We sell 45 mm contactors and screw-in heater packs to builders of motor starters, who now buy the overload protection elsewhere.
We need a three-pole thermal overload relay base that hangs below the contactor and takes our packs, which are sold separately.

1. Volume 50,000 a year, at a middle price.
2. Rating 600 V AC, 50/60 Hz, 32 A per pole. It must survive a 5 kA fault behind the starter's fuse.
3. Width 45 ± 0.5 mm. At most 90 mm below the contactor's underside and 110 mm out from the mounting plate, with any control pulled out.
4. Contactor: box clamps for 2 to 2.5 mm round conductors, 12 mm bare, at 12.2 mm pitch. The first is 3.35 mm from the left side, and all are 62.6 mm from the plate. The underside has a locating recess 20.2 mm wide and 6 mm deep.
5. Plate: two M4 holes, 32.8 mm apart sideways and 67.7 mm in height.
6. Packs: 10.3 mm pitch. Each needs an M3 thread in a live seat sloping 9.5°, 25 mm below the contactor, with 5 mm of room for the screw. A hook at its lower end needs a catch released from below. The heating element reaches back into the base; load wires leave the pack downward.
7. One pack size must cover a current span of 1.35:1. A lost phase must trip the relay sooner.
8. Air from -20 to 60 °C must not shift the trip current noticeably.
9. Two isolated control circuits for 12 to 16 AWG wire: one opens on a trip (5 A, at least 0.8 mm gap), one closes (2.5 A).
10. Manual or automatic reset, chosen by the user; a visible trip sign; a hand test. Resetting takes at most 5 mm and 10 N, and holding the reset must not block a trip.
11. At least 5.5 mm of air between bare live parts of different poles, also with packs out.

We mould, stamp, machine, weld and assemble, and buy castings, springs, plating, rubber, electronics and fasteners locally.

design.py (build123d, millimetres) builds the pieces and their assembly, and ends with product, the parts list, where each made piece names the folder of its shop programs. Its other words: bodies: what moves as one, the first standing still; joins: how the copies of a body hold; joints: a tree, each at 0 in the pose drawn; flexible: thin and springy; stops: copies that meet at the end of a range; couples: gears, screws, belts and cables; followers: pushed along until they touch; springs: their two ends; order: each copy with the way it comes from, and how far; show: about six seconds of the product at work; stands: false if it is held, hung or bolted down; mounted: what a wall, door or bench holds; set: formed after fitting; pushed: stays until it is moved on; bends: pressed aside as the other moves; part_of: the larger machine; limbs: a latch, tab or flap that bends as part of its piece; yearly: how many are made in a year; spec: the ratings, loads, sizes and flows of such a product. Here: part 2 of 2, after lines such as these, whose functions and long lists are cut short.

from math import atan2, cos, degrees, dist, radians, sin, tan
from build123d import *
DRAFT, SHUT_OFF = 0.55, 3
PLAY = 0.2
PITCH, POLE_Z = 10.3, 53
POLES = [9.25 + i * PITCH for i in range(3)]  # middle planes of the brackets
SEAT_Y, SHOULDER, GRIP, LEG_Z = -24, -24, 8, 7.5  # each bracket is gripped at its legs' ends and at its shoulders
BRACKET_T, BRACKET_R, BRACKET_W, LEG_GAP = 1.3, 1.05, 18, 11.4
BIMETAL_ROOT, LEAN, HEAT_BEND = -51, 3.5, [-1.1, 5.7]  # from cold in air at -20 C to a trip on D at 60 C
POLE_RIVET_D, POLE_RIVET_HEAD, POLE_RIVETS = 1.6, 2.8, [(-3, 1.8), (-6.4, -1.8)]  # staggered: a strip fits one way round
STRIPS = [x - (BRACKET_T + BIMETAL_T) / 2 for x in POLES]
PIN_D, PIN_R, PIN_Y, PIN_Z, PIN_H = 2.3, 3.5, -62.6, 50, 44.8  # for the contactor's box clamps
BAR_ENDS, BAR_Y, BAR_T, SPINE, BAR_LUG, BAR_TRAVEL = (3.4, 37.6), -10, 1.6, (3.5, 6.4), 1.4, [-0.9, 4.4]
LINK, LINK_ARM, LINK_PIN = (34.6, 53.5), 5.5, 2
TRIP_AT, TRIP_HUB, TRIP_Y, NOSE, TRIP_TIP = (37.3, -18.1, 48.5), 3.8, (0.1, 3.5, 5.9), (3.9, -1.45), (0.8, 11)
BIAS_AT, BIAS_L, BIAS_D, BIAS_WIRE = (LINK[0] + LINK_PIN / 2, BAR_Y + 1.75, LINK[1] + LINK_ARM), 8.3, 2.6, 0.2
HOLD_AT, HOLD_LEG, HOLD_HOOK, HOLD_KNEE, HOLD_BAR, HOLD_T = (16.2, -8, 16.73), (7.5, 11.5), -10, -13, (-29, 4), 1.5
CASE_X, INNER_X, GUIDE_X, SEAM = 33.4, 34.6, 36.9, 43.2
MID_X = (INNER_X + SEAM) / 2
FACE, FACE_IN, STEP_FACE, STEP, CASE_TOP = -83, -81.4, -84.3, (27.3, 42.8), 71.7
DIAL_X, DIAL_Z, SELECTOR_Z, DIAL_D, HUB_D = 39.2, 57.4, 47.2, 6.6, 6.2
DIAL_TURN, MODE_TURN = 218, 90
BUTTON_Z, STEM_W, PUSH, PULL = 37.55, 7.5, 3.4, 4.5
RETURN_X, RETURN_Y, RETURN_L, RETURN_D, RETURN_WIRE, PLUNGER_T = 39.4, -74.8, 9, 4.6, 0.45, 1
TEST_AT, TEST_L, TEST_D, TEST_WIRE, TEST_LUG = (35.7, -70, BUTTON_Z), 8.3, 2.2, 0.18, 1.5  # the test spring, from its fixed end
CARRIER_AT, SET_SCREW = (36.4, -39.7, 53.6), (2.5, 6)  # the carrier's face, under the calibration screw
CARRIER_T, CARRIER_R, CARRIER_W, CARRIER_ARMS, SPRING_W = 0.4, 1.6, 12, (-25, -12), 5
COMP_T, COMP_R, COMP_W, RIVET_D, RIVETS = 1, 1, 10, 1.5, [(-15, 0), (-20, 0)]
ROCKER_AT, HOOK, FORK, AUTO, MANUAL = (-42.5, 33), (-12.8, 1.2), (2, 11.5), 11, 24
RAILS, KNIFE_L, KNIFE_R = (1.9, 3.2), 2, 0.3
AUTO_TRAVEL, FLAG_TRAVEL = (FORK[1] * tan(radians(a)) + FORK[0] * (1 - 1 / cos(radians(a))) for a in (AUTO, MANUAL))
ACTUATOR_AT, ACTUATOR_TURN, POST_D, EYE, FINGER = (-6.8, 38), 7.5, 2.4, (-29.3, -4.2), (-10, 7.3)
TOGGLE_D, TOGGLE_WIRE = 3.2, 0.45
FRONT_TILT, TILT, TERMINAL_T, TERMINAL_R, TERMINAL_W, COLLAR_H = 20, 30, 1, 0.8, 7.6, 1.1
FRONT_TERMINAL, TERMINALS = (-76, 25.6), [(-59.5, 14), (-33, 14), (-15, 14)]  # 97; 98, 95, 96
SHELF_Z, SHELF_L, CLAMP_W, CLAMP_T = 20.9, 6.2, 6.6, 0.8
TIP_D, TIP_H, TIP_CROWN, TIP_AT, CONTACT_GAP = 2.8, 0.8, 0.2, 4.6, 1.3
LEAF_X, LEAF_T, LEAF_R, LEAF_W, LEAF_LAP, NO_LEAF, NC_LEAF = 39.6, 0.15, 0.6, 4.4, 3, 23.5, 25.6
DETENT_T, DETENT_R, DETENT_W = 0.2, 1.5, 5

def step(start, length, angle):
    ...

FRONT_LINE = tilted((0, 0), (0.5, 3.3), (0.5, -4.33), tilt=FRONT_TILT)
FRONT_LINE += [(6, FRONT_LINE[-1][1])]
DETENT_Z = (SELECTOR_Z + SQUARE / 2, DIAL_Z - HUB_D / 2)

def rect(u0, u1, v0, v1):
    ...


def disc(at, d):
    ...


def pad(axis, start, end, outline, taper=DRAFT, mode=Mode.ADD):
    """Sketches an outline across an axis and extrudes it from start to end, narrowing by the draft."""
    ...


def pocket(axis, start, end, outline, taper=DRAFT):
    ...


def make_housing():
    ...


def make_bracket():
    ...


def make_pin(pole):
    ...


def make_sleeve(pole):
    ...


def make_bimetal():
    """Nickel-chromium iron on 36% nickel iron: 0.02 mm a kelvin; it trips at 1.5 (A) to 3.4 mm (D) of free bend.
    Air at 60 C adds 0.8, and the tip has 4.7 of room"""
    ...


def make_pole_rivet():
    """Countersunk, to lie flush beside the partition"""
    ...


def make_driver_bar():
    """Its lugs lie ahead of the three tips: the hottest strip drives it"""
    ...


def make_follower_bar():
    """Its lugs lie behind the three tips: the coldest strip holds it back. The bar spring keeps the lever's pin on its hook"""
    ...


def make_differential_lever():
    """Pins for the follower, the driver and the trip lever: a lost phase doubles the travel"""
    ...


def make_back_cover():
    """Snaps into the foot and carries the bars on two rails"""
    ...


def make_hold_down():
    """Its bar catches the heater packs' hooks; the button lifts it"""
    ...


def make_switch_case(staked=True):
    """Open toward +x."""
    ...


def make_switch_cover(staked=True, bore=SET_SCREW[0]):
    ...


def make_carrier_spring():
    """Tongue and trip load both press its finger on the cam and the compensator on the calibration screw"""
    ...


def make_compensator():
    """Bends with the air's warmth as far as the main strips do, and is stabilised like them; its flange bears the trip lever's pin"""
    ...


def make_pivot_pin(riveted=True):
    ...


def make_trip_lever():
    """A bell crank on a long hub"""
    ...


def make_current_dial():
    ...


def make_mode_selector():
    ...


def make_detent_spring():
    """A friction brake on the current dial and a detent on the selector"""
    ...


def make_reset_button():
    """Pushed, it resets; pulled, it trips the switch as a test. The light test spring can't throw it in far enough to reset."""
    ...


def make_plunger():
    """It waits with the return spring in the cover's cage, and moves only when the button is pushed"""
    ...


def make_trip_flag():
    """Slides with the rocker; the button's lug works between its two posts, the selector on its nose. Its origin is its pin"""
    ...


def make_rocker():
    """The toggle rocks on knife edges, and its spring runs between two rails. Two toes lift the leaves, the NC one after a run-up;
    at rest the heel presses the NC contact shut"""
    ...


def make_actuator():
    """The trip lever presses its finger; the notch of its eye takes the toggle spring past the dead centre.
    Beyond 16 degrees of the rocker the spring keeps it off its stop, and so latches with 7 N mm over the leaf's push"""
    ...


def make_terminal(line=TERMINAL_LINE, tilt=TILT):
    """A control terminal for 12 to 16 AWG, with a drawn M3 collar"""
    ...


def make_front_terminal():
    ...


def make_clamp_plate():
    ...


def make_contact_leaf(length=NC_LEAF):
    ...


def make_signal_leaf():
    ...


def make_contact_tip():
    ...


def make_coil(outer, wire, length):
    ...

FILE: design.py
def make_terminal_screw():
    with BuildPart() as screw:
        pad("z", 0, 2.4, disc((0, 0), 5.6), 0)
        fillet(screw.edges().sort_by(Axis.Z)[-1], 1.3)
        pad("z", 0, -6, disc((0, 0), 3), 0)
        for u, v in [(1.5, 0.35), (0.35, 1.5)]:
            pocket("z", 2.4, 0.9, rect(-u, u, -v, v), 0)
    return screw.part


def make_calibration_screw():
    with BuildPart() as screw:
        pad("z", 0, -SET_SCREW[1], disc((0, 0), SET_SCREW[0]), 0)
        chamfer(screw.edges().sort_by(Axis.Z)[0], 0.3)
        with BuildSketch():
            RegularPolygon(1.3 / 2, 6, major_radius=False)
        extrude(amount=-2, mode=Mode.SUBTRACT)
    return screw.part


def make_sealing_dot():
    """Resin that locks the calibration screw."""
    with BuildPart() as dot:
        pad("z", 0, 0.8, disc((0, 0), SET_SCREW[0]), 0)
        pad("z", 0.8, 1.4, disc((0, 0), 5), 0)
    return dot.part


def make_rivet():
    grip = CARRIER_T + COMP_T
    with BuildPart() as rivet:
        pad("z", 0.9, -grip - 0.9, disc((0, 0), 2.6), 0)
        fillet(rivet.edges().filter_by(GeomType.CIRCLE), 0.85)
        pocket("z", 0, -grip, disc((0, 0), 3), 0)
        pad("z", 0, -grip, disc((0, 0), RIVET_D), 0)
    return rivet.part


# Places
HOOK_AT = (ROCKER_AT[0] + HOOK[0], ROCKER_AT[1] + HOOK[1])
ANCHOR = (ACTUATOR_AT[0] + EYE[0], ACTUATOR_AT[1] + EYE[1])
TOGGLE_RISE = degrees(atan2(ANCHOR[1] - HOOK_AT[1], ANCHOR[0] - HOOK_AT[0]))
TOGGLE_ENDS = [step(HOOK_AT, -KNIFE_R, TOGGLE_RISE), step(ANCHOR, -TOGGLE_WIRE / 2, TOGGLE_RISE)]  # inside its hooks
TOGGLE_L = round(dist(*TOGGLE_ENDS), 1)
SCREW_TIP = (CARRIER_AT[0] + COMP_T, *CARRIER_AT[1:])
NO_Y, NC_Y = (at[0] + TIP_AT for at in TERMINALS[:2])
NO_ROOT, NC_ROOT = (LEAF_X, FRONT_TERMINAL[0] + FRONT_LINE[-1][0] - LEAF_LAP, SHELF_Z + CONTACT_GAP), (LEAF_X, TERMINALS[2][0] + SHELF_L, SHELF_Z)
TILTS = [FRONT_TILT] + [TILT] * len(TERMINALS)
NO_SWING = degrees(atan2(CONTACT_GAP, NO_Y - NO_ROOT[1] - LEAF_LAP))
NC_SWING = 12.5
FLAG_PIN = (GUIDE_X + PLAY, ROCKER_AT[0] + FORK[0], ROCKER_AT[1] + FORK[1])

if __name__ == "__main__":
    bracket, bimetal, terminal, tip = make_bracket(), make_bimetal(), make_terminal(), make_contact_tip()
    clamp, screw, rivet, pole_rivet = make_clamp_plate(), make_terminal_screw(), make_rivet(), make_pole_rivet()
    pads = [Location((DIAL_X, *at), (90 + tilt, 0, 0)) for at, tilt in zip([FRONT_TERMINAL] + TERMINALS, TILTS)]
    screw_top = Location(SCREW_TIP, (0, 90, 0)) * Pos(0, 0, SET_SCREW[1])
    assembly = Compound(children=[
        Location() * make_housing(),  # Housing-1
        *[Pos(x, SEAT_Y, POLE_Z) * bracket for x in POLES],  # Bracket
        *[Pos(x, BIMETAL_ROOT, POLE_Z) * bimetal for x in STRIPS],  # Bimetal
        *[Location((x + BRACKET_T / 2, BIMETAL_ROOT + y, POLE_Z + z), (0, 90, 0)) * pole_rivet for x in POLES for y, z in POLE_RIVETS],  # Pole rivet
        Pos(POLES[0] - (BRACKET_T + PIN_D) / 2, PIN_Y, PIN_Z) * make_pin(0),  # Left pin-1
        Pos(POLES[1] - (BRACKET_T + PIN_D) / 2, PIN_Y, PIN_Z) * make_pin(1),  # Middle pin-1
        Pos(POLES[2] - (BRACKET_T + PIN_D) / 2, PIN_Y, PIN_Z) * make_pin(2),  # Right pin-1
        Pos(POLES[0] - (BRACKET_T + PIN_D) / 2, PIN_Y, PIN_Z) * make_sleeve(0),  # Left sleeve-1
        Pos(POLES[1] - (BRACKET_T + PIN_D) / 2, PIN_Y, PIN_Z) * make_sleeve(1),  # Middle sleeve-1
        Pos(POLES[2] - (BRACKET_T + PIN_D) / 2, PIN_Y, PIN_Z) * make_sleeve(2),  # Right sleeve-1
        Pos(0, BAR_Y, POLE_Z) * make_driver_bar(),  # Driver bar-1
        Pos(0, BAR_Y, POLE_Z) * make_follower_bar(),  # Follower bar-1
        Pos(LINK[0], BAR_Y, LINK[1]) * make_differential_lever(),  # Differential lever-1
        Location(BIAS_AT, (0, 90, 0)) * make_coil(BIAS_D, BIAS_WIRE, BIAS_L),  # Bar spring-1
        Location() * make_back_cover(),  # Back cover-1
        Location(HOLD_AT, (DRAFT, 0, 0)) * make_hold_down(),  # Hold-down-1
        Location() * make_switch_case(),  # Switch case-1
        Location() * make_switch_cover(),  # Switch cover-1
        Pos(CARRIER_AT) * make_carrier_spring(),  # Carrier spring-1
        Pos(CARRIER_AT) * make_compensator(),  # Compensator-1
        *[Pos(0, y, z) * Location(SCREW_TIP, (0, 90, 0)) * rivet for y, z in RIVETS],  # Rivet
        Pos(TRIP_AT) * make_trip_lever(),  # Trip lever-1
        Location(TRIP_AT, (-90, 0, 0)) * make_pivot_pin(),  # Pivot pin-1
        screw_top * make_calibration_screw(),  # Calibration screw-1
        screw_top * make_sealing_dot(),  # Sealing dot-1
        Pos(DIAL_X, FACE, DIAL_Z) * make_current_dial(),  # Current dial-1
        Pos(DIAL_X, FACE, SELECTOR_Z) * make_mode_selector(),  # Mode selector-1
        Pos(SEAM - PLAY - DETENT_W / 2, -68.4, sum(DETENT_Z) / 2) * make_detent_spring(),  # Detent spring-1
        Pos(GUIDE_X - 0.15, STEP_FACE, BUTTON_Z) * make_reset_button(),  # Reset button-1
        Location((RETURN_X, RETURN_Y, BUTTON_Z), (-90, 0, 0)) * make_coil(RETURN_D, RETURN_WIRE, RETURN_L),  # Return spring-1
        Pos(RETURN_X, RETURN_Y, BUTTON_Z) * make_plunger(),  # Plunger-1
        Location(TEST_AT, (-90, 0, 0)) * make_coil(TEST_D, TEST_WIRE, TEST_L),  # Test spring-1
        Pos(FLAG_PIN) * make_trip_flag(),  # Trip flag-1
        Pos(MID_X, *ROCKER_AT) * make_rocker(),  # Rocker-1
        Pos(MID_X, *ACTUATOR_AT) * make_actuator(),  # Actuator-1
        Location((MID_X, *TOGGLE_ENDS[0]), (TOGGLE_RISE - 90, 0, 0)) * make_coil(TOGGLE_D, TOGGLE_WIRE, TOGGLE_L),  # Toggle spring-1
        Pos(DIAL_X, *FRONT_TERMINAL) * make_front_terminal(),  # Front terminal-1
        *[Pos(DIAL_X, *at) * terminal for at in TERMINALS],  # Terminal
        *[place * clamp for place in pads],  # Clamp plate
        *[place * Pos(0, 0, CLAMP_T) * screw for place in pads],  # Terminal screw
        Pos(NO_ROOT) * make_signal_leaf(),  # Signal leaf-1
        Location(NC_ROOT, (0, 0, 180)) * make_contact_leaf(),  # Contact leaf-1
        *[Pos(LEAF_X, y, SHELF_Z) * tip for y in (NO_Y, NC_Y)],  # Contact tip
        *[Location((LEAF_X, y, root[2] + 2 * TIP_H), (180, 0, 0)) * tip for y, root in [(NO_Y, NO_ROOT), (NC_Y, NC_ROOT)]],  # Contact tip
    ])

X, Y, Z = [1, 0, 0], [0, 1, 0], [0, 0, 1]
SIDES = ["Left", "Middle", "Right"]
TRIPPED, READY = {"flag": FLAG_TRAVEL, "NC contact": NC_SWING}, {"flag": 0, "NC contact": 0}
GREY, BLUE = "#d6d6d0 plastic", "#2f7fe0 plastic"


def made(name, material, finish, **more):
    return {name: {"folder": name.lower().replace(" ", "_").replace("-", "_"), "material": material, "finish": finish, **more}}


def put(copy, way=None, travel=25, **more):
    return {"put": [copy], **({"from": way, "travel": travel} if way else {}), **more}


def joint(name, kind, at, axis, span, on="frame", **more):
    return {"name": name, "type": kind, "on": on, "moves": name, "at": at, "axis": axis, "range": span, **more}


def pole_steps(n, side):
    """To match the poles, each riveted strip is set at its root until its tip lies within 0.05 of a gauge that grips the bracket as the housing does.
    The pole is then stabilised for 2 hours at 280 C and gauged again, before it gets its tin and sleeve."""
    return [{"group": f"pole {n}", "steps": [put(f"Bracket-{n}"), put(f"{side} pin-1", [-1, 0, 0]), put(f"Bimetal-{n}", [-1, 0, 0]),
                                            put(f"Pole rivet-{2 * n - 1}", X), put(f"Pole rivet-{2 * n}", X), put(f"{side} sleeve-1", in_place="threaded")]},
            put(f"@pole {n}", [0, -1, 0], 80)]


def terminal_steps(n, *welded):
    out = [0, *step((0, 0), -1, TILTS[n - 1])]
    return [{"group": f"terminal {n}", "steps": [*welded, put(f"Clamp plate-{n}", out, 15), put(f"Terminal screw-{n}", out, 15)]}, put(f"@terminal {n}", X)]


product = {
    "name": "Thermal overload relay base",
    "yearly": 50000,
    "pieces": {
        **made("Housing", "PBT-GF30 V0", GREY),
        **made("Bracket", "brass C260", "brass"),
        **made("Bimetal", "bimetal strip steel", "steel"),
        **made("Left pin", "copper ETP", "tin"),
        **made("Middle pin", "copper ETP", "tin"),
        **made("Right pin", "copper ETP", "tin"),
        **{f"{side} sleeve": {"bought": "insulating sleeving 2.3 x 0.35, 600 V, 105 C", "material": "PVC", "finish": "black plastic", "flexible": True} for side in SIDES},
        **made("Driver bar", "PPS-GF40", "#6b5a3c plastic"),
        **made("Follower bar", "PPS-GF40", "#6b5a3c plastic"),
        **made("Differential lever", "PBT-GF30 V0", "black plastic"),
        **made("Bar spring", "stainless steel 304", "stainless steel"),
        **made("Back cover", "PBT-GF30 V0", GREY),
        **made("Hold-down", "PA6 V0", GREY),
        **made("Switch case", "PBT-GF30 V0", GREY, set=True),
        **made("Switch cover", "PBT-GF30 V0", GREY, set=True),
        **made("Carrier spring", "stainless spring steel 301", "stainless steel", flexible=True),
        **made("Compensator", "bimetal strip steel", "steel"),
        **made("Trip lever", "PBT-GF30 V0", "black plastic"),
        **made("Pivot pin", "brass C260", "brass", set=True),
        **made("Sealing dot", "cast epoxy", GREY),
        **made("Current dial", "PA6 V0", BLUE),
        **made("Mode selector", "PA6 V0", BLUE),
        **made("Detent spring", "stainless spring steel 301", "stainless steel", flexible=True),
        **made("Reset button", "PA6 V0", BLUE),
        **made("Return spring", "spring steel", "steel"),
        **made("Plunger", "PA6 V0", BLUE),
        **made("Test spring", "stainless steel 304", "stainless steel"),
        **made("Trip flag", "PBT-GF30 V0", "#e8561a plastic"),
        **made("Rocker", "PA6-GF30 V0", "black plastic"),
        **made("Actuator", "PA6-GF30 V0", "black plastic"),
        **made("Toggle spring", "spring steel", "steel"),
        **made("Front terminal", "brass C260", "brass"),
        **made("Terminal", "brass C260", "brass"),
        **made("Clamp plate", "steel DC01", "zinc steel"),
        **made("Contact leaf", "phosphor bronze", "bronze", flexible=True),
        **made("Signal leaf", "phosphor bronze", "bronze", flexible=True),
        **made("Contact tip", "fine silver", "silver"),
        "Rivet": {"bought": "RIVET 1.5x1.4"},
        "Pole rivet": {"bought": "countersunk solid rivet DIN 661 1.6x4", "material": "brass", "finish": "brass", "set": True},
        "Calibration screw": {"bought": "ISO4026 M2.5x6"},
        "Terminal screw": {"bought": "ISO7045 M3x6"},
    },
    "bodies": {
        "frame": ["Housing-1"],
        **{f"heat {n}": [f"Bimetal-{n}"] for n in (1, 2, 3)},
        "driver": ["Driver bar-1"], "follower": ["Follower bar-1"], "differential": ["Differential lever-1"],
        "compensator": ["Carrier spring-1", "Compensator-1", "Rivet-1", "Rivet-2", "Pivot pin-1"], "trip lever": ["Trip lever-1"],
        "actuator": ["Actuator-1"], "rocker": ["Rocker-1"], "flag": ["Trip flag-1"], "reset": ["Reset button-1"],
        "dial": ["Current dial-1"], "mode": ["Mode selector-1"], "plunger": ["Plunger-1", "Return spring-1"],
        "NO contact": ["Signal leaf-1", "Contact tip-3"], "NC contact": ["Contact leaf-1", "Contact tip-4"],
    },
    "joins": [
        *[[f"Bracket-{n}", "Housing-1", how] for n in (1, 2, 3) for how in ("press", "snap")],
        # All welds are resistance welds.
        *[[f"{side} pin-1", f"Bracket-{n}", "weld"] for n, side in enumerate(SIDES, 1)],
        ["Signal leaf-1", "Front terminal-1", "weld"], ["Contact leaf-1", "Terminal-3", "weld"],
        *[[f"Contact tip-{n}", on, "weld"] for n, on in enumerate(["Terminal-1", "Terminal-2", "Signal leaf-1", "Contact leaf-1"], 1)],
        ["Back cover-1", "Housing-1", "snap"], ["Hold-down-1", "Housing-1", "snap"],
        ["Switch cover-1", "Switch case-1", "stake"], ["Switch case-1", "Housing-1", "stake"], ["Pivot pin-1", "Compensator-1", "stake"],
        ["Sealing dot-1", "Switch cover-1", "glue"],
    ],
    "joints": [
        # A heater pack warms each strip, which curves along its length; the linkage stops one that runs 3 mm ahead of another
        *[joint(f"heat {n}", "hinge", [x, BIMETAL_ROOT, POLE_Z], [0, 0, -1], HEAT_BEND, flexes=f"Bimetal-{n}", holds_by="load",
                after={f"heat {other}": 3.2 for other in (1, 2, 3) if other != n}) for n, x in enumerate(STRIPS, 1)],
        joint("driver", "slide", [LINK[0], BAR_Y, LINK[1]], X, BAR_TRAVEL),
        joint("follower", "slide", [LINK[0], BAR_Y, LINK[1] - LINK_ARM], X, BAR_TRAVEL),
        joint("differential", "hinge", [LINK[0], BAR_Y, LINK[1]], Y, [0, 35], on="driver"),
        joint("dial", "hinge", [DIAL_X, FACE, DIAL_Z], Y, [-DIAL_TURN, 0], holds_by=["Detent spring-1", "Current dial-1"]),
        joint("mode", "hinge", [DIAL_X, FACE, SELECTOR_Z], Y, [-MODE_TURN, 0], holds_by=["Detent spring-1", "Mode selector-1"]),
        # It rocks on the screw's tip; the factory turns the screw in to take up play and scatter, then seals it
        joint("compensator", "hinge", SCREW_TIP, Z, [0, 4.1]),
        joint("trip lever", "hinge", TRIP_AT, Y, [0, 25], on="compensator"),
        joint("actuator", "hinge", [MID_X, *ACTUATOR_AT], X, [0, ACTUATOR_TURN]),
        joint("rocker", "hinge", [MID_X, *ROCKER_AT], X, [0, MANUAL]),
        joint("flag", "slide", FLAG_PIN, [0, -1, 0], [0, FLAG_TRAVEL], after={"mode": -MODE_TURN}),
        # In automatic mode the selector's cam shortens the pull, through the flag.
        joint("reset", "slide", [RETURN_X, STEP_FACE, BUTTON_Z], Y, [-PULL, PUSH], after={"mode": -MODE_TURN}),
        joint("plunger", "slide", [RETURN_X, RETURN_Y, BUTTON_Z], Y, [0, PUSH]),
        # The leaves curve along their length, and their own set closes the contacts: NO with 0.26 N, NC under the heel with 0.4 N
        joint("NO contact", "hinge", [LEAF_X, NO_ROOT[1] + LEAF_LAP, NO_ROOT[2]], [-1, 0, 0], [0, NO_SWING], flexes="Signal leaf-1"),
        joint("NC contact", "hinge", [LEAF_X, NC_ROOT[1] - LEAF_LAP, NC_ROOT[2]], [-1, 0, 0], [0, NC_SWING], flexes="Contact leaf-1"),
    ],
    # A pin in a fork: the flag drives on reset and test, the rocker on a trip
    "couples": [{"follows": "rocker", "drive": "flag", "ratio": MANUAL / FLAG_TRAVEL, "between": ["Rocker-1", "Trip flag-1"]}],
    "followers": [
        {"joint": "driver", "between": ["Driver bar-1", "Bimetal-1", "Bimetal-2", "Bimetal-3"], "toward": -1},
        {"joint": "follower", "between": ["Follower bar-1", "Bimetal-1", "Bimetal-2", "Bimetal-3"], "toward": 1},
        {"joint": "differential", "between": ["Differential lever-1", "Follower bar-1"], "toward": -1},
        {"joint": "compensator", "between": ["Carrier spring-1", "Current dial-1"], "toward": -1},
        {"joint": "trip lever", "between": ["Trip lever-1", "Differential lever-1"], "toward": -1},
        {"joint": "actuator", "between": ["Actuator-1", "Trip lever-1"], "toward": -1},
        {"joint": "plunger", "between": ["Plunger-1", "Reset button-1"], "toward": -1},
        {"joint": "flag", "between": ["Trip flag-1", "Reset button-1"], "pushed": True},
        {"joint": "NO contact", "between": ["Signal leaf-1", "Rocker-1"], "toward": 1},
        {"joint": "NC contact", "between": ["Contact leaf-1", "Rocker-1"], "pushed": True},
    ],
    "stops": [
        *[{"joint": "dial", "at": at, "between": ["Current dial-1", "Switch cover-1"]} for at in (-DIAL_TURN, 0)],
        *[{"joint": "mode", "at": at, "between": ["Mode selector-1", "Switch cover-1"]} for at in (-MODE_TURN, 0)],
        *[{"joint": "actuator", "at": at, "between": ["Actuator-1", "Switch case-1"]} for at in (0, ACTUATOR_TURN)],
        {"joint": "plunger", "at": 0, "between": ["Plunger-1", "Switch cover-1"]},
        {"joint": "flag", "at": FLAG_TRAVEL, "between": ["Trip flag-1", "Mode selector-1"]},
        {"joint": "NO contact", "at": NO_SWING, "between": ["Contact tip-3", "Contact tip-1"]},
        {"joint": "NC contact", "at": 0, "between": ["Contact tip-4", "Contact tip-2"]},  # through its heel, also the rocker's stop
        {"joint": "reset", "at": -PULL, "between": ["Reset button-1", "Switch cover-1"]},
        {"joint": "reset", "at": PUSH, "between": ["Reset button-1", "Switch case-1"]},
    ],
    "limbs": [{"name": "release", "of": "Hold-down-1", "box": [[-12, -33, -5], [12, HOLD_KNEE, 7]],
               "at": list(Vector(HOLD_AT) + (0, HOLD_KNEE, HOLD_T / 2)), "axis": [-1, 0, 0], "range": [0, 6]}],
    "bends": [["Detent spring-1", "Mode selector-1"], ["Carrier spring-1", "Switch case-1"]],
    "springs": [
        {"copy": "Bar spring-1", "from": ["differential", BIAS_AT], "to": ["frame", [BIAS_AT[0] + BIAS_L, *BIAS_AT[1:]]]},
        {"copy": "Return spring-1", "from": ["plunger", [RETURN_X, RETURN_Y, BUTTON_Z]], "to": ["frame", [RETURN_X, RETURN_Y + RETURN_L, BUTTON_Z]]},
        {"copy": "Test spring-1", "from": ["frame", TEST_AT], "to": ["reset", [TEST_AT[0], TEST_AT[1] + TEST_L, BUTTON_Z]]},
        {"copy": "Toggle spring-1", "from": ["rocker", [MID_X, *TOGGLE_ENDS[0]]], "to": ["actuator", [MID_X, *TOGGLE_ENDS[1]]]},
    ],
    "order": [
        put("Housing-1"),
        put("Hold-down-1", path=[[0, 0, 5], [0, -80, 0]]),
        *[s for n, side in enumerate(SIDES, 1) for s in pole_steps(n, side)],
        {"group": "switch", "steps": [
            put("Switch case-1"), put("Rocker-1", X), put("Actuator-1", X),
            *terminal_steps(2, put("Terminal-1"), put("Contact tip-1", Z)),
            *terminal_steps(3, put("Terminal-2"), put("Contact tip-2", Z)),
            *terminal_steps(1, put("Signal leaf-1"), put("Contact tip-3", [0, 0, -1]), put("Front terminal-1", [0, 0, -1])),
            *terminal_steps(4, put("Contact leaf-1"), put("Contact tip-4", [0, 0, -1]), put("Terminal-3", [0, 0, -1])),
            {"group": "carrier", "steps": [
                put("Carrier spring-1"), put("Compensator-1", X), put("Rivet-1", X), put("Rivet-2", X),
                put("Trip lever-1", Y), put("Pivot pin-1", Y)]},
            put("Current dial-1", path=[[0, 2, 0], [25, 0, 0]]), put("Mode selector-1", path=[[0, 2, 0], [25, 0, 0]]),
            put("Toggle spring-1", path=[[0, 0, 4], [25, 0, 0]]),
            put("@carrier", X), put("Detent spring-1", X), put("Reset button-1", X), put("Test spring-1", X), put("Trip flag-1", X),
            {"group": "cover", "steps": [
                put("Switch cover-1"), {"group": "plunger", "steps": [put("Plunger-1"), put("Return spring-1", Y)]}, put("@plunger", [-1, 0, 0])]},
            put("@cover", X), put("Calibration screw-1", X)]},  # the nest holds the button by its head meanwhile
        put("@switch", [0, -1, 0], 90),
        put("Driver bar-1", Y), put("Follower bar-1", Y), put("Differential lever-1", Y), put("Bar spring-1", Y), put("Back cover-1", Y),
        put("Sealing dot-1", in_place="poured"),
    ],
    "show": [
        {"move": {"dial": -90, "mode": -MODE_TURN}, "seconds": 0.9},
        {"move": {f"heat {n}": 4 for n in (1, 2, 3)}, "seconds": 1.2},
        {"move": TRIPPED, "seconds": 0.2},
        {"move": {f"heat {n}": 0 for n in (1, 2, 3)}, "seconds": 0.9},
        {"move": {"reset": PUSH, **READY}, "seconds": 0.5},
        {"move": {"reset": 0}, "seconds": 0.3},
        {"move": {"reset": -PULL}, "seconds": 0.8},
        {"move": {"reset": 0, **TRIPPED}, "seconds": 0.3},
        {"move": {"reset": PUSH, **READY}, "seconds": 0.5},
        {"move": {"reset": 0, "dial": 0, "mode": 0}, "seconds": 0.7},
    ],
    "stands": False,
    "mounted": ["Housing-1"],
    "part_of": "motor starter",
    "spec": {"volts": 600, "amps": 32, "hz": 60, "ka": 5, "watts_lost": 1, "celsius": [-20, 60], "size": [45, 92.3, 94.8],  # behind the starter's fuse; without heaters
             "mates": [["Bracket-1", "M3"], ["Bracket-2", "M3"], ["Bracket-3", "M3"]]},
}
